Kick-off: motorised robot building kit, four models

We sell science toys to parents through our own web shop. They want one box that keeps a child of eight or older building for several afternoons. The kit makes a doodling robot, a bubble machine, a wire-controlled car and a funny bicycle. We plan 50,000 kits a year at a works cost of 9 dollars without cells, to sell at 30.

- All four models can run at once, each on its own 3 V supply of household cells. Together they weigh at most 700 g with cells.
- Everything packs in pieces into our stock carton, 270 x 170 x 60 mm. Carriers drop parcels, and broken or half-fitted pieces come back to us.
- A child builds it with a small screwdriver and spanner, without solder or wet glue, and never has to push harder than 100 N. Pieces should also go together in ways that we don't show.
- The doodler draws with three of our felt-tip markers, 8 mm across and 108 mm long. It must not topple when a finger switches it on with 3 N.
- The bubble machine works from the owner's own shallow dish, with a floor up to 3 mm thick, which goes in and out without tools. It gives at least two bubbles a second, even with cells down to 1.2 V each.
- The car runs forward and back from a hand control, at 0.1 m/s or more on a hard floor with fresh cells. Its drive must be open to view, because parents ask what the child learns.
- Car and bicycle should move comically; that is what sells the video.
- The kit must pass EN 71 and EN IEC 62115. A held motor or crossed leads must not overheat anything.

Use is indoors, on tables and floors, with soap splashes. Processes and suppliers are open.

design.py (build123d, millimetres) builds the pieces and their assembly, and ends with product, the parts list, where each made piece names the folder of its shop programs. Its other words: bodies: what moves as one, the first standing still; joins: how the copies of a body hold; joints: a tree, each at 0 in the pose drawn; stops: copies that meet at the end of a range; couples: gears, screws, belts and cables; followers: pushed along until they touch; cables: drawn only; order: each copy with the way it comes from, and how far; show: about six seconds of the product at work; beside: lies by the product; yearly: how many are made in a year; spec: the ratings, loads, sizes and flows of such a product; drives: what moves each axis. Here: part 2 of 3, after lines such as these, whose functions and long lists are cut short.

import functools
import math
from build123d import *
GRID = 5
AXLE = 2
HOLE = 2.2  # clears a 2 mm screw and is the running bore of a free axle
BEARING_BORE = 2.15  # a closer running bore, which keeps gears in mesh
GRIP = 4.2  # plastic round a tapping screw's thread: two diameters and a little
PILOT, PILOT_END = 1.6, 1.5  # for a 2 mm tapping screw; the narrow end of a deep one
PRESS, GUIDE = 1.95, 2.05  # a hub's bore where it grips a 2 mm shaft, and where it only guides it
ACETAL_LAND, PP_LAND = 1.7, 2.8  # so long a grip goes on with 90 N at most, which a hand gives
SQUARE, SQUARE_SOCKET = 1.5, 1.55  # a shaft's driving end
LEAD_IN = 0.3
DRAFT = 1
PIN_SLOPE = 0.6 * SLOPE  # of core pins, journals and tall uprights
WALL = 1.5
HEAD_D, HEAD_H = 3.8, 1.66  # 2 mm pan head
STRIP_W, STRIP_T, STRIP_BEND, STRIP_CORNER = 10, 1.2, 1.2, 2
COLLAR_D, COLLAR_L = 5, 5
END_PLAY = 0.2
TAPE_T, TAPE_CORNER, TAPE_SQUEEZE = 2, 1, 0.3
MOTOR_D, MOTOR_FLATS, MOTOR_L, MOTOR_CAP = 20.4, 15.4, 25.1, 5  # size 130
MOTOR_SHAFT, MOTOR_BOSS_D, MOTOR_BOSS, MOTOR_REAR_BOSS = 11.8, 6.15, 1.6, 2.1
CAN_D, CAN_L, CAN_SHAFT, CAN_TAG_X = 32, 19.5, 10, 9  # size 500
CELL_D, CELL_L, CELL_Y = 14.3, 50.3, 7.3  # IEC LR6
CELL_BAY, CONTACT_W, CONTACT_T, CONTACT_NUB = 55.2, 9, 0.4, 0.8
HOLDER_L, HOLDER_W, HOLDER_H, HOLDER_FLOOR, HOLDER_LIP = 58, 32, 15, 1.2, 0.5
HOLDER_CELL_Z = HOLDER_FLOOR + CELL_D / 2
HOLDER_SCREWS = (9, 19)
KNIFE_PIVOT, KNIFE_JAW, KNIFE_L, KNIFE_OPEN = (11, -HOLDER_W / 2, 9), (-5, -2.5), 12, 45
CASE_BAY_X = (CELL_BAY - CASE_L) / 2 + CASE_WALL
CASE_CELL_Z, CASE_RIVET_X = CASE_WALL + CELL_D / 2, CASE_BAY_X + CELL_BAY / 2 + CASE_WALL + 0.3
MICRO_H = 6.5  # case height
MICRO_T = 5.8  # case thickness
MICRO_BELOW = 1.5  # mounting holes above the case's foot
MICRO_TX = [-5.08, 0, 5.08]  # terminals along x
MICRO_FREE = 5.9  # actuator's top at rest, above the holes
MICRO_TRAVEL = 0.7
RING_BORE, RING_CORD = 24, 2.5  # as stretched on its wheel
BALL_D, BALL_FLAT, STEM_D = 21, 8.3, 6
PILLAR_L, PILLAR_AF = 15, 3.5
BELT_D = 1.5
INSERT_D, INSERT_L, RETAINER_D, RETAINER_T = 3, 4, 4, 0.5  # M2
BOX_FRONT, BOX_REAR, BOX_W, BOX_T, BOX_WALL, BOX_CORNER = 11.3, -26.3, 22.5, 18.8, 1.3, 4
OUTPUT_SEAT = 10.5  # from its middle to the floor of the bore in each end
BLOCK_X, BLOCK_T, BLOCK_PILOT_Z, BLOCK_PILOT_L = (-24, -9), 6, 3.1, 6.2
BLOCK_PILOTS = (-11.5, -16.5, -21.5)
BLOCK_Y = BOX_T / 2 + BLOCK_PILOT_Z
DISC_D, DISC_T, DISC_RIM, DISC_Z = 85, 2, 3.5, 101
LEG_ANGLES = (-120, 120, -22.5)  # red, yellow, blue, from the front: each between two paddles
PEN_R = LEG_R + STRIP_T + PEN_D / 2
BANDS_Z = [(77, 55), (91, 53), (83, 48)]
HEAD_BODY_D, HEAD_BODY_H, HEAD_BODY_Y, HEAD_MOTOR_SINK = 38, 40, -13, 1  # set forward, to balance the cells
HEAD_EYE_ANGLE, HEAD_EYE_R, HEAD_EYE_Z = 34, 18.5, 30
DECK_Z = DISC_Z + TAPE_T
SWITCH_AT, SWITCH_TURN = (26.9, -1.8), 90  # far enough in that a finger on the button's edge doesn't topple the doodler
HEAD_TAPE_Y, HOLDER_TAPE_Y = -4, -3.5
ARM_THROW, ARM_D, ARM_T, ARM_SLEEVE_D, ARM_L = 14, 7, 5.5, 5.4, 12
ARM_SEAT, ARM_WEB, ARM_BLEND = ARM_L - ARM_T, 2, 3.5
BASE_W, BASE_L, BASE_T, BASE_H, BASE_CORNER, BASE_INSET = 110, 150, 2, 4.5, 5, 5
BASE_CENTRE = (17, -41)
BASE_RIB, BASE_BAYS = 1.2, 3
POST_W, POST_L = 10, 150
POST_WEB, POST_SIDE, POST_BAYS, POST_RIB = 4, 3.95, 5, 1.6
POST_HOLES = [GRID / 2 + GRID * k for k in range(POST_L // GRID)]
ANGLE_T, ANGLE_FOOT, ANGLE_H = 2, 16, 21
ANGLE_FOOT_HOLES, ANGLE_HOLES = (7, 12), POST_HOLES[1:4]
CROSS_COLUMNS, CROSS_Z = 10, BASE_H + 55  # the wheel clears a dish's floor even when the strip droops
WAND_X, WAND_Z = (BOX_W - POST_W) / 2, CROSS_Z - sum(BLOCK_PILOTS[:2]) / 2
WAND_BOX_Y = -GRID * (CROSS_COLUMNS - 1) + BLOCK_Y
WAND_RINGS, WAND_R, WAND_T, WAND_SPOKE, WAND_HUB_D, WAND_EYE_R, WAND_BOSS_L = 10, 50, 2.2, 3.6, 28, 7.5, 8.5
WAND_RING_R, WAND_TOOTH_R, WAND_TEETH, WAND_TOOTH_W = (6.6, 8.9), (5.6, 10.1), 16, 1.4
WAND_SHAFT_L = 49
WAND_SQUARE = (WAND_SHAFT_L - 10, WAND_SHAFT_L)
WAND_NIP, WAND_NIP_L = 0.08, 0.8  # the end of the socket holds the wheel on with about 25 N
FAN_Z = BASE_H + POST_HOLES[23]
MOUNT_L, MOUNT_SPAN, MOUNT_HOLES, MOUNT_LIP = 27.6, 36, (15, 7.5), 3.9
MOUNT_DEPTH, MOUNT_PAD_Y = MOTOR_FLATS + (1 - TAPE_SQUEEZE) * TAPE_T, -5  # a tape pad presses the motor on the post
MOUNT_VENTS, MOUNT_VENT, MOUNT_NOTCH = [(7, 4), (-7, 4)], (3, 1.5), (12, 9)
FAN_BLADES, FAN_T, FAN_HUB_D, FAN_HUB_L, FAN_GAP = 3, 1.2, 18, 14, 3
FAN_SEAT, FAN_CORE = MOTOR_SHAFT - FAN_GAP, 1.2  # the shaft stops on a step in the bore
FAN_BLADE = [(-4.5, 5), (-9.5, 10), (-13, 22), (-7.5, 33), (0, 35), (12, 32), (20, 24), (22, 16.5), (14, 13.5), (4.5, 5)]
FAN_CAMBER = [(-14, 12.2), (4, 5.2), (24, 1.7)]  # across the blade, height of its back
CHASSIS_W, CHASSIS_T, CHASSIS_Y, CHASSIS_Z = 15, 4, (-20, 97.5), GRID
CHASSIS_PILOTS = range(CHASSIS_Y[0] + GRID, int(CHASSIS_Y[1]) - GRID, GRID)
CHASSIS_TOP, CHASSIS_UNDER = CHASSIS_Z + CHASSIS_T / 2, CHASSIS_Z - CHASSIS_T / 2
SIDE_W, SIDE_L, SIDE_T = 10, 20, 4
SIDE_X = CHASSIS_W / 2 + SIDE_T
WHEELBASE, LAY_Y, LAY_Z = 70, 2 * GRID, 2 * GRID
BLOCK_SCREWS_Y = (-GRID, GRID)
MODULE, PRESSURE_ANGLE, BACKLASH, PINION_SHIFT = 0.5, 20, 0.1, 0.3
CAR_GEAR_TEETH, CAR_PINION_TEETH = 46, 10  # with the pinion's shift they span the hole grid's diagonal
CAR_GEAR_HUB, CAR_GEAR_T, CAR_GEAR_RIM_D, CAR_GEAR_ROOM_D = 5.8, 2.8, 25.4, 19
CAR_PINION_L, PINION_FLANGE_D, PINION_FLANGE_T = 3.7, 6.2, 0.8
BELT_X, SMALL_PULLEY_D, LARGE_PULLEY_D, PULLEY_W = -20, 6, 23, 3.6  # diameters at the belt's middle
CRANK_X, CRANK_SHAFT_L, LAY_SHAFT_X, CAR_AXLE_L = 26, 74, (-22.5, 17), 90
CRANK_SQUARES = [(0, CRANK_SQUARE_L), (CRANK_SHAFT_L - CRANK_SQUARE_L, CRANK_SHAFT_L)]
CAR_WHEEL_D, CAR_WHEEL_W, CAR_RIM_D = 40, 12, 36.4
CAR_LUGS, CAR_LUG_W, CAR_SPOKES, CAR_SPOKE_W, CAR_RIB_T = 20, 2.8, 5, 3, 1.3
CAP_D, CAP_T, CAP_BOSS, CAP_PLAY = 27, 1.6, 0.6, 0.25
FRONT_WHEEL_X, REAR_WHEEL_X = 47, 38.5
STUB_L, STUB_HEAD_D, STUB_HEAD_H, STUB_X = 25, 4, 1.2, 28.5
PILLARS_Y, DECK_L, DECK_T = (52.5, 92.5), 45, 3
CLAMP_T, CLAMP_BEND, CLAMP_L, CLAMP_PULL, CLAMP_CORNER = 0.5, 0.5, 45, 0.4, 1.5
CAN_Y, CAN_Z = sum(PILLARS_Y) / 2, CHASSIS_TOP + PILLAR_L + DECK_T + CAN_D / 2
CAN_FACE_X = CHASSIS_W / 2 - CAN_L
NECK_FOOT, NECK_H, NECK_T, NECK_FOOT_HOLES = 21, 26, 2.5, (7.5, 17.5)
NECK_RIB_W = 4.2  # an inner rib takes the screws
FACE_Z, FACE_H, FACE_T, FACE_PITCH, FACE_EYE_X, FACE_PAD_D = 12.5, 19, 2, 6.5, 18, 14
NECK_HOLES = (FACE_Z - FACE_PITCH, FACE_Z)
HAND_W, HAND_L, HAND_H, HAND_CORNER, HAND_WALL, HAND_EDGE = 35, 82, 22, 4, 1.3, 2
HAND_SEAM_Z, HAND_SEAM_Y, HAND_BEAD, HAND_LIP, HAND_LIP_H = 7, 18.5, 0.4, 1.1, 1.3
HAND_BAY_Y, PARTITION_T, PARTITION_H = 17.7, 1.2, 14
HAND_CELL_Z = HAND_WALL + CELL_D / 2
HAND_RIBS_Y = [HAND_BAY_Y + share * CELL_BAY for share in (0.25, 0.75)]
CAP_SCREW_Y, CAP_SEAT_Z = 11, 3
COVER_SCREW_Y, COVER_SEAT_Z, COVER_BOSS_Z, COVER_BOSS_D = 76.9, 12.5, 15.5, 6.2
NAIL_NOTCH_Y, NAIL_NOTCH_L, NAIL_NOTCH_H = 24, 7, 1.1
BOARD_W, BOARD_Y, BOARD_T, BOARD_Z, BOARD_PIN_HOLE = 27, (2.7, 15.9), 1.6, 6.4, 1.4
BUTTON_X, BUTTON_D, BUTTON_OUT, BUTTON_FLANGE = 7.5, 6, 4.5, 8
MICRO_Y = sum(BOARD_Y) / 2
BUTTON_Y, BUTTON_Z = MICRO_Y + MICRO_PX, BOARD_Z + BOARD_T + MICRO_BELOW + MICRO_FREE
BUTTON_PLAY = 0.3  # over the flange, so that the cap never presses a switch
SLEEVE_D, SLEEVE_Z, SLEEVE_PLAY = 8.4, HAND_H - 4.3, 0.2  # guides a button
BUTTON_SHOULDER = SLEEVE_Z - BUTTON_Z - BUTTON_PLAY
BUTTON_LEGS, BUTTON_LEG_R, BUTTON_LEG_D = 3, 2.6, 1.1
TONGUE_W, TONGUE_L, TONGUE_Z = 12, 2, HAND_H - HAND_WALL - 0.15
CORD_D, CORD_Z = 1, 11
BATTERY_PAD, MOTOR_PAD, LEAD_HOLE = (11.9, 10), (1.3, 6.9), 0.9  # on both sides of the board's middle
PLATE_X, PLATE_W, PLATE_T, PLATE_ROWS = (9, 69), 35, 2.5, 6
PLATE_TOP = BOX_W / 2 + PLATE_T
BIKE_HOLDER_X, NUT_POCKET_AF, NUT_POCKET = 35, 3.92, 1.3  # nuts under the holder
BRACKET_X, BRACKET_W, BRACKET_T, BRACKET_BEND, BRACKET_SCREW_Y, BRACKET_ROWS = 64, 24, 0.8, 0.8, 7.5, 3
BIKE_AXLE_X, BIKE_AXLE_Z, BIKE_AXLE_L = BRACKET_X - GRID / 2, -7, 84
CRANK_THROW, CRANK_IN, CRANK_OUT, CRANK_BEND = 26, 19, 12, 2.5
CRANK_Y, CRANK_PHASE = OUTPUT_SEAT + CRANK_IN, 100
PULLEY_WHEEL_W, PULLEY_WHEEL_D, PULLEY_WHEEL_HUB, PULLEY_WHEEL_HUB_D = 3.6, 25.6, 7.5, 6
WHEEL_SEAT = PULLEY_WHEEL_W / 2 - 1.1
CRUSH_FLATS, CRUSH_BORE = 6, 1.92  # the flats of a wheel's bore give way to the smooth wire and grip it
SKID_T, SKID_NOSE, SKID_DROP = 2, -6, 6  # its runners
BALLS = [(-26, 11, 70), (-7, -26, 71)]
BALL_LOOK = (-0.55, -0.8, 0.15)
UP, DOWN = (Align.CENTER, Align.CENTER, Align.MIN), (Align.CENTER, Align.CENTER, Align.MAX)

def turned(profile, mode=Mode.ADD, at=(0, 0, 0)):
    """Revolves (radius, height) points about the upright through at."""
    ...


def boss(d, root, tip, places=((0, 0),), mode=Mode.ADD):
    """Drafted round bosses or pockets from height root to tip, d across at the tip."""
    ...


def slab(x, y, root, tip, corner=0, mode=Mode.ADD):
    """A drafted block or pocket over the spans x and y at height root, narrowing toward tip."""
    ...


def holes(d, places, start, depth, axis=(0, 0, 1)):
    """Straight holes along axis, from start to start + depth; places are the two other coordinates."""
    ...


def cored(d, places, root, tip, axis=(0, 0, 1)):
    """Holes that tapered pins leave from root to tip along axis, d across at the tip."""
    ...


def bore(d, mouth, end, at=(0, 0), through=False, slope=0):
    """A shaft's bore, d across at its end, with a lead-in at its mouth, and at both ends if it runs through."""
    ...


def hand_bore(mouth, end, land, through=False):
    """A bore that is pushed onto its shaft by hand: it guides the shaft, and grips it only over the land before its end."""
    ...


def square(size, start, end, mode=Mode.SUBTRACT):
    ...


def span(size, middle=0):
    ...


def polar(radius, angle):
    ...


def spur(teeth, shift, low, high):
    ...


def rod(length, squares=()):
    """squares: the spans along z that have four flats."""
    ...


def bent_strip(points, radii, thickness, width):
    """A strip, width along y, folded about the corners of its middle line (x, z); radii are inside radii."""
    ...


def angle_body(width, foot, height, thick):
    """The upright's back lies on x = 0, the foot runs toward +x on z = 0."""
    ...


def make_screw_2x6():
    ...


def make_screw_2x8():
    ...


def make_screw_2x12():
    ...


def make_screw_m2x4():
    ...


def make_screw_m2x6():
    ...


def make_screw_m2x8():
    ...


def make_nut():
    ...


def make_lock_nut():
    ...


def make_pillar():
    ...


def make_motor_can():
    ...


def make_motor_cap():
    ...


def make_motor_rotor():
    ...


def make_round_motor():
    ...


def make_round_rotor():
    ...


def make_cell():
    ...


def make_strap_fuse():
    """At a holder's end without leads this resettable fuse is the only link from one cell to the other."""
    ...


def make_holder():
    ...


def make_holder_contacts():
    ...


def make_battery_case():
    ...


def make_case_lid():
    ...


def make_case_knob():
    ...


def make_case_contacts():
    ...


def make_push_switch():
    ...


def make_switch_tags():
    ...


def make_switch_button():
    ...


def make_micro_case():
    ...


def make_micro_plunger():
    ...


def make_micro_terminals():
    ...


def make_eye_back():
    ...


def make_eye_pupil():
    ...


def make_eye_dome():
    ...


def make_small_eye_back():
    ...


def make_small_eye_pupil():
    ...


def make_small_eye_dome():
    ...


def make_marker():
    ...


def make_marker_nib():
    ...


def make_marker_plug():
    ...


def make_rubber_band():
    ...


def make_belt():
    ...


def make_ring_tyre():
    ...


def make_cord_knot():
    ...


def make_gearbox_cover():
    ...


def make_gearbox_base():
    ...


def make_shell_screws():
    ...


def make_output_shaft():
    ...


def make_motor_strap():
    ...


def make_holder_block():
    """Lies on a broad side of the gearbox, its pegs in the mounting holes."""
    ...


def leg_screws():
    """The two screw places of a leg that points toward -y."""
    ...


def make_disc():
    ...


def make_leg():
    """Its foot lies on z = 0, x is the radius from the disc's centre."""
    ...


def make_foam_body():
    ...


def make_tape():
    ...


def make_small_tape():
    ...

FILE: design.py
def make_crank_arm():
    """The doodler's eccentric and the car's cranks: the sleeve stands on z = 0, the arm points to +x."""
    with BuildPart() as web:
        with BuildSketch(Plane.XZ):
            with Locations((AXLE, ARM_SEAT - ARM_BLEND)):
                Rectangle(ARM_SLEEVE_D / 2 + ARM_BLEND - AXLE, ARM_BLEND, align=Align.MIN)
            with Locations((ARM_SLEEVE_D / 2 + ARM_BLEND, ARM_SEAT - ARM_BLEND - LEAD_IN)):
                Circle(ARM_BLEND + 0.2, mode=Mode.SUBTRACT)
        extrude(amount=ARM_WEB, both=True)
        slab((0, ARM_THROW), span(ARM_WEB), ARM_SEAT, 0, mode=Mode.INTERSECT)
    with BuildPart() as arm:
        with BuildSketch(Plane.XY.offset(ARM_L)):
            SlotCenterPoint((ARM_THROW / 2, 0), (0, 0), ARM_D)
        extrude(amount=-ARM_T, taper=DRAFT)
        boss(ARM_SLEEVE_D, ARM_SEAT, 0)
        add(web.part)
        slab(span(ARM_THROW - 6, ARM_THROW / 2), span(ARM_D - 3), ARM_L, ARM_SEAT + WALL, 1, Mode.SUBTRACT)
        hand_bore(0, ARM_SEAT, ACETAL_LAND - LEAD_IN)
        square(SQUARE_SOCKET, ARM_SEAT, ARM_L)  # drives a crank and sets its phase; a shaft's round part stops on it
        bore(PRESS, ARM_SEAT, ARM_L, (ARM_THROW, 0), through=True)
    return arm.part


# ======== Bubble machine

def base_screws():
    return [(0, side * (POST_W / 2 + y)) for side in (-1, 1) for y in ANGLE_FOOT_HOLES]


def make_base():
    under = BASE_H - BASE_T
    x, y = span(BASE_W - 2 * BASE_INSET, BASE_CENTRE[0]), span(BASE_L - 2 * BASE_INSET, BASE_CENTRE[1])
    with BuildPart() as base:
        slab(x, y, under, 0, BASE_CORNER)
        slab((x[0] + WALL, x[1] - WALL), (y[0] + WALL, y[1] - WALL), 0, under, BASE_CORNER - WALL, Mode.SUBTRACT)
        slab(span(BASE_W, BASE_CENTRE[0]), span(BASE_L, BASE_CENTRE[1]), BASE_H, under, BASE_CORNER)
        slab(span(BASE_RIB), (y[0] + 1, y[1] - 1), under, 0.3)
        for k in range(1, BASE_BAYS):
            slab((x[0] + 1, x[1] - 1), span(BASE_RIB, y[0] + k * (y[1] - y[0]) / BASE_BAYS), under, 0.3)
        boss(HEAD_D + 0.4, under, 0, base_screws())
        cored(PILOT_END, base_screws(), 0, BASE_H)
    return base.part


def make_post():
    """Lies along x with its web's outside on z = 0; open at the back."""
    with BuildPart() as post:
        slab((0, POST_L), span(2 * POST_W), 0, POST_W)
        Box(3 * POST_L, POST_W, 2 * POST_W, mode=Mode.INTERSECT)
        ribs = [POST_RIB / 2 - 0.3, *[k * POST_L / POST_BAYS for k in range(1, POST_BAYS)], POST_L - POST_RIB / 2 + 0.3]
        for start, end in zip(ribs, ribs[1:]):
            slab((start + POST_RIB / 2, end - POST_RIB / 2), span(POST_W - 2 * POST_SIDE), POST_W, POST_WEB, 0.4, Mode.SUBTRACT)
        cored(PILOT_END, [(x, 0) for x in POST_HOLES], POST_WEB, 0)
        for side in (-1, 1):
            cored(PILOT_END, [(x, POST_W / 2) for x in POST_HOLES], side * POST_W / 2, side * (POST_W / 2 - POST_SIDE - 0.5), (0, 1, 0))
    return post.part


def make_angle_bracket():
    with BuildPart() as bracket:
        add(angle_body(POST_W, ANGLE_FOOT, ANGLE_H, ANGLE_T))
        holes(HOLE, [(x, 0) for x in ANGLE_FOOT_HOLES], 0, ANGLE_T)
        holes(HOLE, [(0, z) for z in ANGLE_HOLES], 0, ANGLE_T, (1, 0, 0))
    return bracket.part


def make_cross_strip():
    with BuildPart() as strip:
        with BuildSketch():
            RectangleRounded(CROSS_COLUMNS * GRID, STRIP_W, STRIP_CORNER)
            with GridLocations(GRID, GRID, CROSS_COLUMNS, 2):
                Circle(HOLE / 2, mode=Mode.SUBTRACT)
        extrude(amount=STRIP_T)
    return strip.part


def mount_room():
    """The fan motor's place in its mount, between two lips."""
    with BuildPart() as room:
        slab(span(MOTOR_D + 0.35), span(MOUNT_L + 6), 0, MOUNT_DEPTH - MOUNT_LIP)
        slab(span(MOTOR_D + 0.35), span(MOTOR_L + 0.7), 0, MOUNT_DEPTH)
    return room.part


def make_motor_mount():
    """Its flanges lie on z = 0, the motor along y with its shaft toward -y."""
    height, width = MOUNT_DEPTH + WALL, MOTOR_D + 2 * WALL + 0.4
    with BuildPart() as mount:
        slab(span(width), span(MOUNT_L + 0.6), 0, height)
        fillet(mount.faces().sort_by(Axis.Z)[-1].edges().filter_by(Axis.Y), 0.6)
        slab(span(MOUNT_SPAN), span(MOUNT_L), 0, ANGLE_T, 0.6)
        add(mount_room(), mode=Mode.SUBTRACT)
        holes(HOLE, [(i * MOUNT_HOLES[0], j * MOUNT_HOLES[1]) for i in (-1, 1) for j in (-1, 1)], 0, ANGLE_T)
        with Locations((0, MOUNT_L / 2, height - MOUNT_LIP - WALL - 0.1)):
            Box(*MOUNT_NOTCH, MOUNT_L, align=UP, mode=Mode.SUBTRACT)  # for the leads
        with Locations(*[(x, y, MOUNT_DEPTH - 1) for x, y in MOUNT_VENTS]):
            Box(*MOUNT_VENT, MOUNT_L, align=UP, mode=Mode.SUBTRACT)
    return mount.part


def blade_outline():
    with BuildSketch() as outline:
        with BuildLine():
            Spline(*FAN_BLADE)
            Line(FAN_BLADE[-1], FAN_BLADE[0])
        make_face()
    return outline.sketch


def under_blade(lift):
    """All that lies below the back of a blade raised by lift, along the whole fan."""
    camber = [(x, z + lift) for x, z in FAN_CAMBER]
    with BuildPart() as room:
        with BuildSketch(Plane.XZ):
            with BuildLine():
                ThreePointArc(*camber)
                Polyline(camber[-1], (camber[-1][0], -5), (camber[0][0], -5), camber[0])
            make_face()
        extrude(amount=40, both=True)
    return room.part


def make_fan():
    """The back of the hub lies on z = 0."""
    with BuildPart() as blade:
        extrude(blade_outline(), FAN_HUB_L, dir=(0, 0, 1))
        add(under_blade(FAN_T), mode=Mode.INTERSECT)
        add(under_blade(0), mode=Mode.SUBTRACT)
    with BuildPart() as fan:
        boss(FAN_HUB_D - 0.5, 0, FAN_HUB_L)
        fillet(fan.edges().group_by(Axis.Z)[-1].filter_by(GeomType.CIRCLE), 4.5)
        with PolarLocations(0, FAN_BLADES):
            add(blade.part)
        with BuildPart(mode=Mode.SUBTRACT) as hollow:
            boss(FAN_HUB_D - 0.5 - 2 * WALL, 0, FAN_HUB_L - WALL)
            fillet(hollow.edges().group_by(Axis.Z)[-1].filter_by(GeomType.CIRCLE), 3)
        boss(COLLAR_D - 0.4, FAN_HUB_L - WALL, 0)
        hand_bore(0, FAN_SEAT, PP_LAND)
        cored(FAN_CORE, [(0, 0)], FAN_SEAT, FAN_HUB_L - WALL)
    return fan.part


def make_wand_wheel():
    """Its front lies on z = 0, the hub points to -z."""
    mouth = -WAND_T - WAND_BOSS_L
    with BuildPart() as wand:
        with BuildSketch():
            with Locations((WAND_R, 0)):
                Circle(WAND_RING_R[1])
                Circle(WAND_RING_R[0], mode=Mode.SUBTRACT)
                with PolarLocations(sum(WAND_TOOTH_R) / 2, WAND_TEETH):
                    SlotOverall(WAND_TOOTH_R[1] - WAND_TOOTH_R[0], WAND_TOOTH_W)  # serrations hold the soap
            with Locations((WAND_EYE_R - 1, 0)):
                Rectangle(WAND_R - sum(WAND_RING_R) / 2 - WAND_EYE_R + 1, WAND_SPOKE, align=(Align.MIN, Align.CENTER))
        extrude(amount=-WAND_T)
    with BuildPart() as wheel:
        Cylinder(WAND_EYE_R, WAND_T, align=DOWN)
        with Locations((0, 0, -WAND_T)):
            Cylinder(WAND_HUB_D / 2, WAND_T - 0.7, align=UP)
        boss(COLLAR_D + 0.5, -WAND_T, mouth)
        square(SQUARE_SOCKET, mouth, -WALL - WAND_NIP_L)
        square(SQUARE - WAND_NIP, -WALL - WAND_NIP_L, -WALL)
        turned([(0, mouth), (AXLE / 2 + LEAD_IN, mouth), (SQUARE / 2, mouth + 2 * LEAD_IN), (0, mouth + 2 * LEAD_IN)], Mode.SUBTRACT)
        with PolarLocations(0, WAND_RINGS):
            add(wand.part)
    return wheel.part


def make_wand_shaft():
    return rod(WAND_SHAFT_L, [WAND_SQUARE])


# ======== Car

def make_chassis():
    """Its middle plane is z = 0."""
    rows = range(int((CHASSIS_Y[1] - CHASSIS_Y[0]) // GRID))
    with BuildPart() as chassis:
        slab(span(2 * CHASSIS_W), CHASSIS_Y, CHASSIS_T / 2, -CHASSIS_T / 2)
        Box(CHASSIS_W, 4 * CHASSIS_Y[1], CHASSIS_T, mode=Mode.INTERSECT)
        cored(HOLE, [(0, CHASSIS_Y[0] + GRID * (k + 0.5)) for k in rows], -CHASSIS_T / 2, CHASSIS_T / 2)
        for side in (-1, 1):
            cored(PILOT_END, [(y, 0) for y in CHASSIS_PILOTS], side * CHASSIS_W / 2, side * (CHASSIS_W / 2 - GRID), (1, 0, 0))
    return chassis.part


def make_side_block():
    with BuildPart() as block:
        slab(span(SIDE_W), span(SIDE_L), 0, SIDE_T, 1)
        fillet(block.faces().sort_by(Axis.Z)[-1].edges(), 0.4)
        cored(BEARING_BORE, [tuple(place.position)[:2] for place in GridLocations(GRID, GRID, SIDE_W // GRID, SIDE_L // GRID)], SIDE_T, 0)
    return block.part


def make_gear_block():
    """Carries the crank shaft, at its origin, and the lay shaft: a hanging and a standing limb, x toward the rear."""
    limbs = [(-GRID / 2, 0), (LAY_Y - GRID / 2, LAY_Z)]
    with BuildPart() as block:
        with BuildSketch() as outline:
            with Locations(*limbs):
                Rectangle(SIDE_W, SIDE_L)
            fillet(outline.vertices(), 1.5)
        extrude(amount=SIDE_T, taper=DRAFT)
        fillet(block.faces().sort_by(Axis.Z)[-1].edges(), 0.4)
        cored(BEARING_BORE, [(x + side * GRID / 2, y + row * GRID) for x, y in limbs for side in (-1, 1) for row in (-1, 0, 1)], SIDE_T, 0)
    return block.part


def make_collar():
    r = COLLAR_D / 2
    with BuildPart() as collar:
        turned([(0, 0), (r - 0.3, 0), (r, COLLAR_L / 2), (r - 0.3, COLLAR_L), (0, COLLAR_L)])
        bore(PRESS, 0, COLLAR_L, through=True)
    return collar.part


def make_car_gear():
    """The car rolls on its smooth rim while the cranks are up; the rim stands beyond the teeth and below the blocks."""
    web = CAR_GEAR_HUB - WALL
    with BuildPart() as gear:
        spur(CAR_GEAR_TEETH, 0, web - CAR_GEAR_T, web)
        boss(CAR_GEAR_ROOM_D, web - CAR_GEAR_T, web, mode=Mode.SUBTRACT)  # clears the block's screws
        with Locations((0, 0, web)):
            Cylinder(CAR_GEAR_RIM_D / 2, WALL, align=UP)
        boss(COLLAR_D, web, 0)
        bore(PRESS, 0, CAR_GEAR_HUB, through=True)
    return gear.part


def make_car_pinion():
    with BuildPart() as pinion:
        Cylinder(PINION_FLANGE_D / 2, PINION_FLANGE_T, align=UP)  # bears on the block
        spur(CAR_PINION_TEETH, PINION_SHIFT, PINION_FLANGE_T, CAR_PINION_L)
        bore(PRESS, 0, CAR_PINION_L, through=True)
    return pinion.part


def pulley_groove(d, cord):
    with BuildSketch(Plane.XZ) as groove:
        with Locations((d / 2 + 0.05 * cord, 0)):
            Circle(0.55 * cord)
            Rectangle(cord, 1.1 * cord, align=(Align.MIN, Align.CENTER))
    revolve(groove.sketch, Axis.Z, mode=Mode.SUBTRACT)


def make_small_pulley():
    with BuildPart() as pulley:
        Cylinder(SMALL_PULLEY_D / 2 + 1, PULLEY_W)
        boss(COLLAR_D, -PULLEY_W / 2, -PULLEY_W / 2 - 2)
        pulley_groove(SMALL_PULLEY_D, BELT_D)
        bore(PRESS, -PULLEY_W / 2 - 2, PULLEY_W / 2, through=True)
    return pulley.part


def make_large_pulley():
    with BuildPart() as pulley:
        Cylinder(LARGE_PULLEY_D / 2 + 0.5, PULLEY_W)
        boss(LARGE_PULLEY_D - 5, PULLEY_W / 2, WALL - PULLEY_W / 2, mode=Mode.SUBTRACT)
        boss(COLLAR_D, WALL - PULLEY_W / 2, PULLEY_W / 2 + 0.7)
        pulley_groove(LARGE_PULLEY_D, BELT_D)
        hand_bore(-PULLEY_W / 2, PULLEY_W / 2 + 0.7, PP_LAND, through=True)
    return pulley.part


def make_crank_shaft():
    return rod(CRANK_SHAFT_L, CRANK_SQUARES)


def make_lay_shaft():
    return rod(LAY_SHAFT_X[1] - LAY_SHAFT_X[0])


def make_rear_axle():
    return rod(CAR_AXLE_L)


def make_stub_axle():
    with BuildPart() as stub:  # its head lies under z = 0
        turned([(0, -STUB_HEAD_H), (STUB_HEAD_D / 2, -STUB_HEAD_H), (STUB_HEAD_D / 2, 0), (AXLE / 2, 0), (AXLE / 2, STUB_L - LEAD_IN), (AXLE / 2 - LEAD_IN, STUB_L), (0, STUB_L)])
        fillet(stub.edges().filter_by(GeomType.CIRCLE).sort_by(SortBy.RADIUS)[-2:], 0.3)
    return stub.part


def make_car_wheel():
    """Its middle plane is z = 0, the hub cap lies at +z."""
    half, rim, tread = CAR_WHEEL_W / 2, CAR_RIM_D / 2, CAR_WHEEL_D / 2
    seat, web = CAP_D / 2 + CAP_PLAY, half - CAP_T
    with BuildPart() as wheel:
        turned([(rim - 1.5, -half), (rim - 0.3, -half), (rim, -0.8), (tread, -0.6), (tread, 0.6), (rim, 0.8), (rim - 0.3, half - 1), (rim - 1.3, half), (seat, half), (seat, web),
                (seat - 1.5, web), (seat - 1.5, web - WALL), (rim - 1.8, web - WALL)])
        for side in (-1, 1):
            with BuildPart(mode=Mode.PRIVATE) as lug:
                slab((rim - 1, tread - 0.05), span(CAR_LUG_W), 0, side * (half - 1.1))
            with PolarLocations(0, CAR_LUGS, start_angle=side * 90 / CAR_LUGS):
                add(lug.part)
        with BuildSketch(Plane.XY.offset(web)):
            with PolarLocations(0, CAR_SPOKES):
                Rectangle(seat - 1, CAR_SPOKE_W, align=(Align.MIN, Align.CENTER))
        extrude(amount=-WALL)
        with BuildPart(mode=Mode.PRIVATE) as rib:
            slab((1, rim - 1.2), span(CAR_RIB_T), web - WALL, -0.5)
        with PolarLocations(0, CAR_SPOKES):
            add(rib.part)
        boss(COLLAR_D + 0.6, web, -half + 1)
        hand_bore(-half + 1, web, PP_LAND - LEAD_IN)
    return wheel.part


def make_hub_cap():
    with BuildPart() as cap:
        Cylinder(CAP_D / 2, CAP_T, align=UP)
        chamfer(cap.edges().group_by(Axis.Z)[0], LEAD_IN)
        with BuildSketch(Plane.XY.offset(CAP_T)) as panels:
            Circle(CAP_D / 2 - 2)
            Circle(3.5, mode=Mode.SUBTRACT)
            with PolarLocations(0, CAR_SPOKES):
                Rectangle(CAP_D, 2.4, align=(Align.MIN, Align.CENTER), mode=Mode.SUBTRACT)
        extrude(amount=-0.4, mode=Mode.SUBTRACT)
        boss(COLLAR_D, CAP_T, CAP_T + CAP_BOSS)
        bore(PRESS, 0, CAP_T + CAP_BOSS)
    return cap.part


def make_motor_deck():
    with BuildPart() as deck:
        slab(span(CHASSIS_W), span(DECK_L), DECK_T, 0, 0.8)
        with GridLocations(0, GRID, 1, DECK_L // GRID):
            Cylinder(HOLE / 2, DECK_T, align=UP, mode=Mode.SUBTRACT)
    return deck.part


def make_motor_clamp():
    """Its feet lie on z = 0, the motor along y; drawn a little low, so that the screws pull it tight."""
    r, foot = CAN_D / 2, CLAMP_T
    centre = r - CLAMP_PULL
    with BuildPart() as clamp:
        with BuildSketch(Plane.XZ) as section:
            with Locations((0, centre)):
                Circle(r + CLAMP_T)
            Rectangle(2 * (r + CLAMP_T), centre, align=(Align.CENTER, Align.MIN))
            Rectangle(CLAMP_L, foot, align=(Align.CENTER, Align.MIN))
            with Locations((0, centre)):
                Circle(r, mode=Mode.SUBTRACT)
                Rectangle(2 * r, 2 * r, align=(Align.CENTER, Align.MAX), mode=Mode.SUBTRACT)
            for side in (-1, 1):
                fillet(section.vertices().sort_by_distance((side * (r + CLAMP_T), foot))[0], CLAMP_BEND)
                fillet(section.vertices().sort_by_distance((side * r, 0))[0], CLAMP_BEND + CLAMP_T)
        extrude(amount=CHASSIS_W / 2, both=True)
        ends = clamp.edges().filter_by(Axis.Z).group_by(Axis.X)
        fillet(ends[0] + ends[-1], CLAMP_CORNER)
        holes(HOLE, [(y - CAN_Y, 0) for y in PILLARS_Y], 0, foot)
    return clamp.part


def make_neck_bracket():
    with BuildPart() as bracket:
        add(angle_body(CHASSIS_W, NECK_FOOT, NECK_H, NECK_T))
        add(angle_body(NECK_RIB_W, NECK_FOOT - 0.6, NECK_HOLES[-1] + 3, GRIP))
        cored(PILOT_END, [(x, 0) for x in NECK_FOOT_HOLES], GRIP, 0)
        cored(PILOT_END, [(0, z) for z in NECK_HOLES], 0, GRIP, (1, 0, 0))
    return bracket.part


def make_face_plate():
    with BuildPart() as face:
        with BuildSketch():
            RectangleRounded(CHASSIS_W, FACE_H, 1)
            Rectangle(2 * FACE_EYE_X, 8)  # arms behind the eyes
            with GridLocations(2 * FACE_EYE_X, 0, 2, 1):
                Circle(FACE_PAD_D / 2)
            with GridLocations(0, FACE_PITCH, 1, 3):
                Circle(HOLE / 2, mode=Mode.SUBTRACT)
        extrude(amount=FACE_T)
    return face.part


# ======== Hand box

def hand_outline(inset):
    return span(HAND_W - 2 * inset), (inset, HAND_L - inset)


def hand_room():
    """The inside of the two covers."""
    with BuildPart() as room:
        slab(*hand_outline(HAND_WALL), HAND_SEAM_Z, HAND_H - HAND_WALL, HAND_CORNER - HAND_WALL)
        fillet(room.faces().sort_by(Axis.Z)[-1].edges(), HAND_EDGE - HAND_WALL)
    return room.part


@functools.cache
def hand_shell():
    with BuildPart() as shell:
        slab(*hand_outline(0), HAND_SEAM_Z, HAND_H, HAND_CORNER)
        fillet(shell.faces().sort_by(Axis.Z)[-1].edges(), HAND_EDGE)
        add(hand_room(), mode=Mode.SUBTRACT)
    return shell.part


def make_hand_base():
    lip = HAND_WALL + 0.1
    with BuildPart() as base:
        slab(*hand_outline(-HAND_BEAD), HAND_SEAM_Z, HAND_SEAM_Z - 1.2, HAND_CORNER + HAND_BEAD)
        slab(*hand_outline(0.4), HAND_SEAM_Z, 0, HAND_CORNER - 0.4)
        fillet(base.faces().sort_by(Axis.Z)[0].edges(), HAND_EDGE)
        slab(*hand_outline(lip), HAND_SEAM_Z, HAND_SEAM_Z + HAND_LIP_H, HAND_CORNER - lip)
        with BuildPart(mode=Mode.SUBTRACT) as room:
            slab(*hand_outline(lip + HAND_LIP + 0.03), HAND_SEAM_Z + HAND_LIP_H, HAND_WALL, HAND_CORNER - lip - HAND_LIP)
            fillet(room.faces().sort_by(Axis.Z)[0].edges(), 0.6)
        thick = PARTITION_T + 0.5
        for y in (HAND_BAY_Y - thick / 2, HAND_BAY_Y + CELL_BAY + thick / 2):
            slab(span(HAND_W - 2 * lip - 0.4), span(thick, y), HAND_WALL, HAND_WALL + PARTITION_H)
        for side in (-1, 1):
            slab(span(3, side * (BOARD_W / 2 + 0.2)), span(1.2, BUTTON_Y), HAND_WALL, BOARD_Z)  # carries the board beside the button
        for y, seat, top in ((CAP_SCREW_Y, CAP_SEAT_Z, BOARD_Z), (COVER_SCREW_Y, COVER_SEAT_Z, COVER_BOSS_Z)):
            boss(COVER_BOSS_D, HAND_WALL, top, [(0, y)])
            boss(HEAD_D + 0.4, 0, seat, [(0, y)], Mode.SUBTRACT)
            holes(HOLE, [(0, y)], 0, top)
        holes(RETAINER_D + 0.2, [(0, COVER_SCREW_Y)], COVER_BOSS_Z - RETAINER_T, RETAINER_T)  # the washer that keeps the cover's screw in the base
    return base.part


def cable_notch():
    with BuildPart() as notch:
        with BuildSketch(Plane.XZ):
            with Locations((0, HAND_SEAM_Z)):
                Trapezoid(2 * CORD_D + 0.5, CORD_Z + 0.6 * CORD_D - HAND_SEAM_Z, 87, align=(Align.CENTER, Align.MIN))  # passes the cord, but not its knot
        extrude(amount=2 * HAND_WALL, both=True)
    return notch.part


def make_hand_cap():
    """The front cover, over the switches."""
    ceiling, screw = HAND_H - HAND_WALL, (0, CAP_SCREW_Y)
    buttons = [(side * BUTTON_X, BUTTON_Y) for side in (-1, 1)]
    with BuildPart() as cap:
        add(hand_shell())
        slab(span(2 * HAND_W), (-10, HAND_SEAM_Y), HAND_SEAM_Z, HAND_H, mode=Mode.INTERSECT)
        boss(2 * AXLE, ceiling, BOARD_Z + BOARD_T, [screw])
        bore(PILOT_END - 0.1, BOARD_Z + BOARD_T, ceiling - 3, screw, slope=PIN_SLOPE)
        boss(SLEEVE_D, ceiling, SLEEVE_Z, buttons)
        cored(BUTTON_D + SLEEVE_PLAY - 2 * PIN_SLOPE * (HAND_H - SLEEVE_Z + BUTTON_PLAY), buttons, SLEEVE_Z, HAND_H)
        add(cable_notch(), mode=Mode.SUBTRACT)
    return cap.part


def nail_notches():
    with BuildPart() as notches:
        with BuildSketch(Plane.YZ):
            with Locations((NAIL_NOTCH_Y, HAND_SEAM_Z)):
                Trapezoid(NAIL_NOTCH_L, NAIL_NOTCH_H, 70, align=(Align.CENTER, Align.MIN))
        extrude(amount=HAND_W, both=True)
    return notches.part


def make_hand_cover():
    """The rear cover, over the cells."""
    ceiling, screw = HAND_H - HAND_WALL, (0, COVER_SCREW_Y)
    with BuildPart() as cover:
        add(hand_shell())
        slab(span(2 * HAND_W), (HAND_SEAM_Y + 0.1, HAND_L + 10), HAND_SEAM_Z, HAND_H, mode=Mode.INTERSECT)
        add(nail_notches(), mode=Mode.SUBTRACT)
        boss(COVER_BOSS_D, ceiling, COVER_BOSS_Z, [screw])
        slab(span(INSERT_D + 1), (COVER_SCREW_Y, HAND_L - HAND_WALL / 2), ceiling, COVER_BOSS_Z)  # ties the boss to the wall
        slab(span(TONGUE_W), (HAND_SEAM_Y + 0.2, HAND_SEAM_Y + 2 * TONGUE_L), ceiling, TONGUE_Z - HAND_WALL)
        slab(span(TONGUE_W - 1), (HAND_SEAM_Y - TONGUE_L, HAND_SEAM_Y + 1), TONGUE_Z, TONGUE_Z - HAND_WALL)  # hooks under the cap
        for y in HAND_RIBS_Y:
            slab(span(BOARD_W), span(PARTITION_T, y), ceiling, HAND_WALL + CELL_D + 0.3)  # keeps the cells down
        holes(INSERT_D, [screw], COVER_BOSS_Z, ceiling - COVER_BOSS_Z)
    return cover.part


def make_button():
    """Its stem stands on z = 0."""
    r, flange, top = BUTTON_D / 2, BUTTON_SHOULDER, HAND_H + BUTTON_OUT - BUTTON_Z
    with BuildPart() as button:
        turned([(r - 1, flange - 1), (BUTTON_FLANGE / 2, flange - 1), (BUTTON_FLANGE / 2, flange), (r, flange), (r - PIN_SLOPE * (top - flange), top), (0, top), (0, 0), (0.7, 0), (0.8, top - WALL), (r - 1.1, top - WALL)])
        fillet(button.edges().group_by(Axis.Z)[-1].filter_by(GeomType.CIRCLE), 0.8)
        legs = [polar(BUTTON_LEG_R, math.radians(90 + k * 360 / BUTTON_LEGS)) for k in range(BUTTON_LEGS)]
        boss(BUTTON_LEG_D, flange - 1, MICRO_H - MICRO_BELOW - MICRO_FREE + MICRO_TRAVEL, legs)  # they land on the switch's case and take the thumb's force
    return button.part


def make_switch_board():
    with BuildPart() as board:
        with BuildSketch():
            with Locations((0, MICRO_Y)):
                RectangleRounded(BOARD_W, BOARD_Y[1] - BOARD_Y[0], 1)
        extrude(amount=BOARD_T)
        holes(HOLE, [(0, CAP_SCREW_Y)], 0, BOARD_T)
        holes(BOARD_PIN_HOLE, [(side * BUTTON_X, MICRO_Y + y) for side in (-1, 1) for y in MICRO_TX], 0, BOARD_T)
        holes(LEAD_HOLE, [(side * x, y) for side in (-1, 1) for x, y in (BATTERY_PAD, MOTOR_PAD)], 0, BOARD_T)
    return board.part

# ======== Bicycle

def make_bike_plate():
    columns = [PLATE_X[0] + GRID * (k + 0.5) for k in range((PLATE_X[1] - PLATE_X[0]) // GRID)]
    rows = [GRID * (k - (PLATE_ROWS - 1) / 2) for k in range(PLATE_ROWS)]
    windows = [(columns[1], columns[2]), (columns[5], columns[9])]
    nuts = [(BIKE_HOLDER_X + x, 0) for x in HOLDER_SCREWS]
    with BuildPart() as plate:
        slab(PLATE_X, span(PLATE_W), PLATE_T, 0, 1)
        holes(HOLE, [(x, y) for x in columns for y in rows if min(math.dist((x, y), nut) for nut in nuts) > GRID], 0, PLATE_T)
        for start, end in windows:
            for side in (-1, 1):
                slab((start - 2, end + 2), span(4, side * rows[4]), 0, PLATE_T, 0.8, Mode.SUBTRACT)
        holes(HOLE, nuts, 0, PLATE_T)
        with BuildSketch():
            with Locations(*nuts):
                RegularPolygon(NUT_POCKET_AF / 2, 6, major_radius=False)
        extrude(amount=NUT_POCKET, mode=Mode.SUBTRACT)
    return plate.part


def make_skid():
    """Ties the two blocks under the gearbox, and slides on the floor while both cranks are up."""
    with BuildPart() as skid:
        slab((-BLOCK_X[1], -BLOCK_X[0]), span(BOX_T + 2 * BLOCK_T), 0, -SKID_T, 1)
        slab((SKID_NOSE, -BLOCK_X[1] + 1), span(BOX_T), 0, -SKID_T, 1)
        for side in (-1, 1):
            with BuildPart() as runner:
                with BuildSketch(Plane.XZ) as outline:
                    Polygon((SKID_NOSE + 0.5, -1), (SKID_NOSE + 0.6, -SKID_T - 0.3), (-BLOCK_X[1], -SKID_DROP - 1), (-BLOCK_X[0] - 1, -SKID_DROP - 1), (-BLOCK_X[0] - 0.5, -1), align=None)
                    fillet(outline.vertices().group_by(Axis.Y)[0], 2)
                extrude(amount=BOX_T, both=True)
                slab((-BOX_W, 2 * BOX_W), span(WALL, side * (BOX_T / 2 - 1)), 0, -SKID_DROP - 2, mode=Mode.INTERSECT)
        holes(HOLE, [(-BLOCK_PILOTS[1], side * BLOCK_Y) for side in (-1, 1)], -SKID_T, SKID_T)
    return skid.part


def bracket_holes():
    """Heights of the axle holes below the bracket's top."""
    return [BIKE_AXLE_Z - BOX_W / 2 + GRID * k for k in range(BRACKET_ROWS)]


def make_axle_bracket():
    """Its top lies on z = 0, the legs stand at both ends of x."""
    x, foot = (BRACKET_W - BRACKET_T) / 2, bracket_holes()[0] - GRID / 2
    with BuildPart() as bracket:
        bent_strip([(-x, foot), (-x, -BRACKET_T / 2), (x, -BRACKET_T / 2), (x, foot)], [BRACKET_BEND] * 2, BRACKET_T, STRIP_W)
        fillet(bracket.edges().filter_by(Axis.X).group_by(Axis.Z)[0], STRIP_CORNER)
        with GridLocations(GRID, GRID, BRACKET_W // GRID, STRIP_W // GRID):
            Cylinder(HOLE / 2, BRACKET_T, align=DOWN, mode=Mode.SUBTRACT)
        holes(HOLE, [(side * GRID / 2, z) for side in (-1, 1) for z in bracket_holes()], -BRACKET_W, 2 * BRACKET_W, (1, 0, 0))
    return bracket.part


def make_bike_axle():
    return rod(BIKE_AXLE_L)


def make_wire_crank():
    """The leg in the gearbox runs up z to the origin, the wheel's leg lies at +x."""
    inner, outer = (0, 0, -CRANK_IN), (CRANK_THROW, 0, CRANK_OUT)
    with BuildPart() as crank:
        with BuildLine() as path:
            FilletPolyline(inner, (0, 0, 0), (CRANK_THROW, 0, 0), outer, radius=CRANK_BEND)
        with BuildSketch(Plane(inner)):
            Circle(AXLE / 2)
        sweep(path=path.line)
        ends = crank.edges().filter_by(GeomType.CIRCLE).group_by(Axis.Z)
        chamfer(ends[0] + ends[-1], LEAD_IN)
    return crank.part


def make_pulley_wheel():
    """The middle of its groove is z = 0, the hub points to -z."""
    half = PULLEY_WHEEL_W / 2
    with BuildPart() as wheel:
        Cylinder(PULLEY_WHEEL_D / 2, PULLEY_WHEEL_W)
        boss(RING_BORE - 3.4, -half, half - WALL, mode=Mode.SUBTRACT)
        with BuildSketch(Plane.XY.offset(half - WALL)):
            Rectangle(RING_BORE - 2, 1)
            Rectangle(1, RING_BORE - 2)
        extrude(amount=-1.5)
        boss(PULLEY_WHEEL_HUB_D, half - WALL, -PULLEY_WHEEL_HUB)
        with BuildSketch(Plane.XZ):
            with Locations(((RING_BORE + RING_CORD) / 2 + 0.04, 0)):
                Circle(RING_CORD / 2)
        revolve(axis=Axis.Z, mode=Mode.SUBTRACT)
        for across, end in ((CRUSH_BORE, WHEEL_SEAT), (GUIDE, WHEEL_SEAT - PP_LAND - LEAD_IN)):
            with BuildSketch(Plane.XY.offset(-PULLEY_WHEEL_HUB)):
                RegularPolygon(across / 2, CRUSH_FLATS, major_radius=False)
            extrude(amount=PULLEY_WHEEL_HUB + end, mode=Mode.SUBTRACT)
        with Locations((0, 0, -PULLEY_WHEEL_HUB)):
            Cone(GUIDE / 2 + LEAD_IN, AXLE / 2, LEAD_IN, align=UP, mode=Mode.SUBTRACT)
    return wheel.part


# ======== Where things stand

X, Y, Z = Vector(1, 0, 0), Vector(0, 1, 0), Vector(0, 0, 1)
SIDES = (-1, 1)


def aim(at, axis, x_dir=None):
    """A place whose z points along axis."""
    return Plane(at, x_dir=x_dir, z_dir=axis).location


def spot(frame, *at):
    return [round(v, 3) for v in (frame * Pos(*at)).position]


def way(frame, along):
    return [round(v, 5) for v in (frame * Pos(Vector(along).normalized())).position - frame.position]


def meshing(angle, teeth, mate_teeth, toward):
    """How a gear must be turned to mesh with one that is turned by angle; toward: the direction from that one to it."""
    return toward + 180 + 180 / mate_teeth - (angle - toward) * teeth / mate_teeth


def cells_in(holder, middle, height):
    back = CELL_BAY / 2 - CONTACT_T - CONTACT_NUB - CELL_L
    return [holder * aim((middle + side * back, side * CELL_Y, height), X * side) for side in SIDES]


DOODLER = Pos(-83, 48)
BUBBLER = Pos(34, 279) * Rot(0, 0, 45)
CAR = Pos(38, -130) * Rot(0, 0, -32)
BIKE_FLOOR = Pos(-89, -204) * Rot(0, 0, 30)
ECCENTRIC_TURN, WAND_TURN, FAN_TURN, OUTPUT_TURN = 76, -5, -84, 130

# Doodler
DISC = DOODLER * Pos(0, 0, DISC_Z)
LEGS = [DISC * Rot(0, 0, a - 90) for a in LEG_ANGLES]
PENS = [DOODLER * Rot(0, 0, a) * Pos(0, -PEN_R) for a in LEG_ANGLES]
HEAD = DOODLER * Pos(0, HEAD_BODY_Y, DECK_Z)
HEAD_MOTOR = HEAD * Pos(0, 0, HEAD_BODY_H - HEAD_MOTOR_SINK)
ECCENTRIC = HEAD_MOTOR * Pos(0, 0, MOTOR_SHAFT - ARM_SEAT) * Rot(0, 0, ECCENTRIC_TURN)
HEAD_HOLDER = HEAD * Pos(0, (HEAD_BODY_D + HOLDER_W) / 2 + 0.5)
SWITCH = DOODLER * Pos(*SWITCH_AT, DECK_Z) * Rot(0, 0, SWITCH_TURN)

# Bubble machine
WAND_BOX = BUBBLER * aim((WAND_X, WAND_BOX_Y, WAND_Z), -Y, Z)
WAND_SHAFT = BUBBLER * aim((WAND_X, WAND_BOX_Y - OUTPUT_SEAT, WAND_Z), -Y, X) * Rot(0, 0, WAND_TURN)
FAN_MOUNT = BUBBLER * aim((-POST_W / 2, MOUNT_HOLES[1], FAN_Z), -X, Z)
FAN_MOTOR = BUBBLER * aim((-(POST_W + MOTOR_FLATS) / 2, MOUNT_HOLES[1] - MOTOR_L / 2, FAN_Z), -Y, Z)
ANGLES = [BUBBLER * aim((0, side * POST_W / 2, BASE_H), Z, Y * side) for side in SIDES]
CROSS = BUBBLER * aim((-POST_W / 2, -GRID * (CROSS_COLUMNS - 1) / 2, CROSS_Z), -X, Y)
CASE = BUBBLER * Pos(46, -32, BASE_H + TAPE_T) * Rot(0, 0, -90)  # its lid slides off to the rear, away from the wheel

# Car: with its cranks down it stands nose up; while they are up it rolls on the rim of its gear
CAR_PITCH = math.degrees(math.asin(ARM_THROW / WHEELBASE))
CRANK_Z = CAR_WHEEL_D / 2 + ARM_THROW
CHASSIS = CAR * Pos(0, 0, CRANK_Z) * Rot(-CAR_PITCH, 0, 0)
CAR_GEARS = CHASSIS * aim((-SIDE_X - END_PLAY, 0, 0), -X, Y)
CAR_MOTOR = CHASSIS * aim((CAN_FACE_X, CAN_Y, CAN_Z), -X, Y)
CAR_FACE = CHASSIS * aim((0, CHASSIS_Y[0], CHASSIS_TOP + FACE_Z), -Y, X)
SIDE_SCREWS_Y = (*BLOCK_SCREWS_Y, WHEELBASE - GRID, WHEELBASE)
CAR_WHEELS = [CAR * aim((side * FRONT_WHEEL_X, 0, CAR_WHEEL_D / 2), X * side, -Z) for side in SIDES] + [CHASSIS * aim((side * REAR_WHEEL_X, WHEELBASE, 0), X * side, Y) for side in SIDES]
TIE_Y, CORD_HOLE_Y = WHEELBASE + 1.5 * GRID, 6.5 * GRID
HAND = CAR * Pos(78, 0) * Rot(0, 0, 9)
MICROS = [HAND * aim((side * BUTTON_X - MICRO_T / 2, MICRO_Y, BOARD_Z + BOARD_T + MICRO_BELOW), X, Y) for side in SIDES]

BIKE_PITCH = math.atan2(CRANK_THROW + BIKE_AXLE_Z, BIKE_AXLE_X)
BIKE = BIKE_FLOOR * Pos(0, 0, RING_BORE / 2 + RING_CORD + CRANK_THROW * math.cos(BIKE_PITCH)) * Rot(0, math.degrees(BIKE_PITCH), 0)
BIKE_BOX = BIKE * aim((0, 0, 0), -Y, -X)
BIKE_HOLDER = BIKE * Pos(BIKE_HOLDER_X, 0, PLATE_TOP)
KNIFE_POST = BIKE_HOLDER * aim(KNIFE_PIVOT, -Y, X)
KNIFE = KNIFE_POST * Rot(0, 0, -KNIFE_OPEN)
CRANKS = [BIKE * Rot(0, turn, 0) * aim((0, side * CRANK_Y, 0), Y * side, -Z) for side, turn in zip(SIDES, (0, CRANK_PHASE))]
BIKE_WHEELS = [crank * Pos(CRANK_THROW, 0, CRANK_OUT - WHEEL_SEAT) * Rot(0, 0, 90) for crank in CRANKS] + [BIKE * aim((BIKE_AXLE_X, side * (BIKE_AXLE_L / 2 - WHEEL_SEAT), BIKE_AXLE_Z), Y * side) for side in SIDES]
BRACKET_SCREWS = [BIKE * Pos(BRACKET_X + GRID / 2, side * BRACKET_SCREW_Y, PLATE_TOP) for side in SIDES]

# Both gearmotors
BOXES = [WAND_BOX, BIKE_BOX]
WAND_MOTOR, BIKE_MOTOR = [box * aim((BOX_REAR, 0, 0), X, Y) for box in BOXES]
BLOCKS = [[box * Rot(turn, 0, 0) * Pos(0, 0, BOX_T / 2) for turn in (0, 180)] for box in BOXES]

EYES = [HEAD * Rot(0, 0, side * HEAD_EYE_ANGLE) * aim((0, -HEAD_EYE_R, HEAD_EYE_Z), -Y, X) for side in SIDES] + [CAR_FACE * Pos(side * FACE_EYE_X, 0, FACE_T) for side in SIDES]
SMALL_EYES = [BIKE * aim(Vector(ball) + Vector(BALL_LOOK).normalized() * BALL_FLAT, BALL_LOOK, Z.cross(Vector(BALL_LOOK))) for ball in BALLS]
HOLDER_FUSE = aim((CELL_BAY / 2, 0, HOLDER_CELL_Z), -X, Y)
CELLS = [*cells_in(HEAD_HOLDER, 0, HOLDER_CELL_Z), *cells_in(CASE, CASE_BAY_X, CASE_CELL_Z), *cells_in(BIKE_HOLDER, 0, HOLDER_CELL_Z),
         *cells_in(HAND * Pos(0, HAND_BAY_Y + CELL_BAY / 2) * Rot(0, 0, 90) * Rot(180, 0, 0), 0, -HAND_CELL_Z)]

if __name__ == "__main__":
    screw_6, screw_8, screw_12 = make_screw_2x6(), make_screw_2x8(), make_screw_2x12()
    screw_m4, screw_m6, screw_m8, nut, lock_nut = make_screw_m2x4(), make_screw_m2x6(), make_screw_m2x8(), make_nut(), make_lock_nut()
    motor_can, motor_cap, motor_rotor, cell, holder = make_motor_can(), make_motor_cap(), make_motor_rotor(), make_cell(), make_holder()
    eye_parts, small_eye_parts = (make_eye_back(), make_eye_pupil(), make_eye_dome()), (make_small_eye_back(), make_small_eye_pupil(), make_small_eye_dome())
    box_base, box_cover, shell_screws, output, strap = make_gearbox_base(), make_gearbox_cover(), make_shell_screws(), make_output_shaft(), make_motor_strap()
    block, gear_block, fuse = make_holder_block(), make_gear_block(), make_strap_fuse()
    leg, marker, nib, plug, band, pad, arm = make_leg(), make_marker(), make_marker_nib(), make_marker_plug(), make_rubber_band(), make_tape(), make_crank_arm()
    angle, side_block, collar, pillar, stub, car_wheel, hub_cap = make_angle_bracket(), make_side_block(), make_collar(), make_pillar(), make_stub_axle(), make_car_wheel(), make_hub_cap()
    microswitch, plunger, terminals = make_micro_case(), make_micro_plunger(), make_micro_terminals()
    button, wire_crank, pulley_wheel, ring_tyre, small_pad, knot = make_button(), make_wire_crank(), make_pulley_wheel(), make_ring_tyre(), make_small_tape(), make_cord_knot()
    assembly = Compound(children=[
        BUBBLER * make_base(),  # Base-1
        BUBBLER * aim((-POST_W / 2, 0, BASE_H), X, Z) * make_post(),  # Post-1
        *[place * angle for place in ANGLES],  # Angle bracket
        *[BUBBLER * Pos(x, y, BASE_H + ANGLE_T) * screw_6 for x, y in base_screws()],  # Base screw
        *[place * aim((ANGLE_T - PIN_SLOPE * (z - 2 * ANGLE_T), 0, z), X) * screw_6 for place in ANGLES for z in ANGLE_HOLES[1:]],  # Post screw
        CROSS * make_cross_strip(),  # Cross strip-1
        *[BUBBLER * aim((-POST_W / 2 - STRIP_T, 0, CROSS_Z + side * GRID / 2), -X) * screw_6 for side in SIDES],  # Strip screw
        *[place * block for place in BLOCKS[0]],  # Blue block
        *[WAND_BOX * aim((x, BOX_W / 2 + STRIP_T, side * BLOCK_Y), Y) * screw_6 for side in SIDES for x in BLOCK_PILOTS[:2]],  # Block screw
        WAND_SHAFT * make_wand_shaft(),  # Wand shaft-1
        WAND_SHAFT * Pos(0, 0, WAND_SHAFT_L + WALL) * make_wand_wheel(),  # Wand wheel-1
        FAN_MOUNT * make_motor_mount(),  # Motor mount-1
        *[FAN_MOUNT * Pos(side * MOUNT_HOLES[0], -MOUNT_HOLES[1], ANGLE_T) * screw_6 for side in SIDES],  # Mount screw
        FAN_MOTOR * Pos(0, 0, FAN_GAP) * Rot(0, 0, FAN_TURN) * make_fan(),  # Fan-1
        CASE * make_battery_case(),  # Battery case-1
        CASE * make_case_contacts(),  # Case contacts-1
        CASE * aim((CASE_BAY_X - CELL_BAY / 2, 0, CASE_CELL_Z), X, Y) * fuse,  # Case fuse-1
        CASE * make_case_lid(),  # Case lid-1
        CASE * make_case_knob(),  # Case knob-1
        *[place * pad for place in (CASE * Pos(0, 0, -TAPE_T), HEAD * Pos(0, HEAD_TAPE_Y, -TAPE_T), HEAD_HOLDER * Pos(0, HOLDER_TAPE_Y, -TAPE_T))],  # Tape
        WAND_BOX * box_base,  # Wand gearbox base-1
        WAND_BOX * box_cover,  # Wand gearbox cover-1
        WAND_BOX * shell_screws,  # Wand shell screws-1
        WAND_BOX * strap,  # Wand motor strap-1
        WAND_MOTOR * motor_can,  # Wand motor can-1
        WAND_MOTOR * motor_cap,  # Wand motor cap-1
        WAND_BOX * Rot(0, 0, OUTPUT_TURN) * output,  # Wand output-1
        BIKE_BOX * box_base,  # Bicycle gearbox base-1
        BIKE_BOX * box_cover,  # Bicycle gearbox cover-1
        BIKE_BOX * shell_screws,  # Bicycle shell screws-1
        BIKE_BOX * strap,  # Bicycle motor strap-1
        BIKE_MOTOR * motor_can,  # Bicycle motor can-1
        BIKE_MOTOR * motor_cap,  # Bicycle motor cap-1
        BIKE_BOX * Rot(0, 0, OUTPUT_TURN) * output,  # Bicycle output-1
        HEAD_MOTOR * motor_can,  # Doodler motor can-1
        HEAD_MOTOR * motor_cap,  # Doodler motor cap-1
        HEAD_MOTOR * motor_rotor,  # Doodler motor rotor-1
        FAN_MOTOR * motor_can,  # Fan motor can-1
        FAN_MOTOR * motor_cap,  # Fan motor cap-1
        FAN_MOTOR * motor_rotor,  # Fan motor rotor-1
        *[place * cell for place in CELLS],  # Cell
        *[place * eye_parts[0] for place in EYES],  # Eye back
        *[place * eye_parts[1] for place in EYES],  # Eye pupil
        *[place * eye_parts[2] for place in EYES],  # Eye dome
        DISC * make_disc(),  # Disc-1
        *[place * leg for place in LEGS],  # Leg
        *[place * Pos(-y, x, STRIP_T) * screw_6 for place in LEGS for x, y in leg_screws()],  # Leg screw
        PENS[0] * marker,  # Red marker-1
        PENS[1] * marker,  # Yellow marker-1
        PENS[2] * marker,  # Blue marker-1
        PENS[0] * nib,  # Red nib-1
        PENS[1] * nib,  # Yellow nib-1
        PENS[2] * nib,  # Blue nib-1
        *[place * plug for place in PENS],  # Marker plug
        *[PENS[k] * Pos(0, 0, BANDS_Z[k][i]) * band for k, i in ((0, 1), (1, 0), (1, 1), (2, 0))],  # Red band
        *[PENS[k] * Pos(0, 0, BANDS_Z[k][i]) * band for k, i in ((0, 0), (2, 1))],  # Green band
        HEAD * make_foam_body(),  # Foam body-1
        *[place * arm for place in (ECCENTRIC, *[CAR * aim((side * CRANK_X, 0, CRANK_Z), X * side, -Z) for side in SIDES])],  # Crank arm
        HEAD_HOLDER * holder,  # Holder-1
        HEAD_HOLDER * make_holder_contacts(),  # Holder contacts-1
        HEAD_HOLDER * HOLDER_FUSE * fuse,  # Holder fuse-1
        *[place * Pos(0, 0, -TAPE_T) * small_pad for place in (SWITCH, FAN_MOUNT * Pos(0, MOUNT_PAD_Y, MOUNT_DEPTH))],  # Small tape
        SWITCH * make_push_switch(),  # Push switch-1
        SWITCH * make_switch_tags(),  # Switch tags-1
        SWITCH * make_switch_button(),  # Switch button-1
        CHASSIS * Pos(0, 0, CHASSIS_Z) * make_chassis(),  # Chassis-1
        *[CHASSIS * aim((x, 0, 0), X, Y) * gear_block for x in (-SIDE_X, CHASSIS_W / 2)],  # Gear block
        *[CHASSIS * aim((side * CHASSIS_W / 2, WHEELBASE - GRID / 2, CHASSIS_Z - 1.5 * GRID), X * side, Y) * side_block for side in SIDES],  # Side block
        *[CHASSIS * aim((side * SIDE_X, y, CHASSIS_Z), X * side) * screw_8 for side in SIDES for y in SIDE_SCREWS_Y],  # Side screw
        CHASSIS * aim((0, CHASSIS_Y[0], CHASSIS_TOP), Z, Y) * make_neck_bracket(),  # Neck bracket-1
        *[CHASSIS * aim((0, CHASSIS_Y[0] + y, CHASSIS_UNDER), -Z) * screw_8 for y in NECK_FOOT_HOLES],  # Neck screw
        CAR_FACE * make_face_plate(),  # Face plate-1
        *[CAR_FACE * Pos(0, y, FACE_T) * screw_6 for y in (-FACE_PITCH, 0)],  # Face screw
        *[CHASSIS * Pos(0, y, CHASSIS_TOP) * pillar for y in PILLARS_Y],  # Pillar
        *[CHASSIS * aim((0, y, CHASSIS_UNDER), -Z) * screw_m8 for y in PILLARS_Y],  # Chassis screw
        CHASSIS * aim((0, TIE_Y, CHASSIS_UNDER), -Z) * screw_m6,  # Tie screw-1
        CHASSIS * Pos(0, CAN_Y, CHASSIS_TOP + PILLAR_L) * make_motor_deck(),  # Motor deck-1
        CHASSIS * aim((0, CAN_Y, CAN_Z - CAN_D / 2), Z, Y) * make_motor_clamp(),  # Motor clamp-1
        *[CHASSIS * Pos(0, y, CAN_Z - CAN_D / 2 + CLAMP_T) * screw_m8 for y in PILLARS_Y],  # Clamp screw
        CAR_MOTOR * make_round_motor(),  # Round motor-1
        CAR_MOTOR * make_round_rotor(),  # Round rotor-1
        CHASSIS * aim((BELT_X, CAN_Y, CAN_Z), -X, Y) * make_small_pulley(),  # Small pulley-1
        CHASSIS * aim((BELT_X, LAY_Y, LAY_Z), -X, Y) * make_large_pulley(),  # Large pulley-1
        CHASSIS * aim((BELT_X, LAY_Y, LAY_Z), -X, (0, CAN_Y - LAY_Y, CAN_Z - LAY_Z)) * make_belt(),  # Belt-1
        CHASSIS * aim((LAY_SHAFT_X[0], LAY_Y, LAY_Z), X) * make_lay_shaft(),  # Lay shaft-1
        CAR_GEARS * Pos(LAY_Y, -LAY_Z) * Rot(0, 0, meshing(0, CAR_GEAR_TEETH, CAR_PINION_TEETH, -45)) * make_car_pinion(),  # Car pinion-1
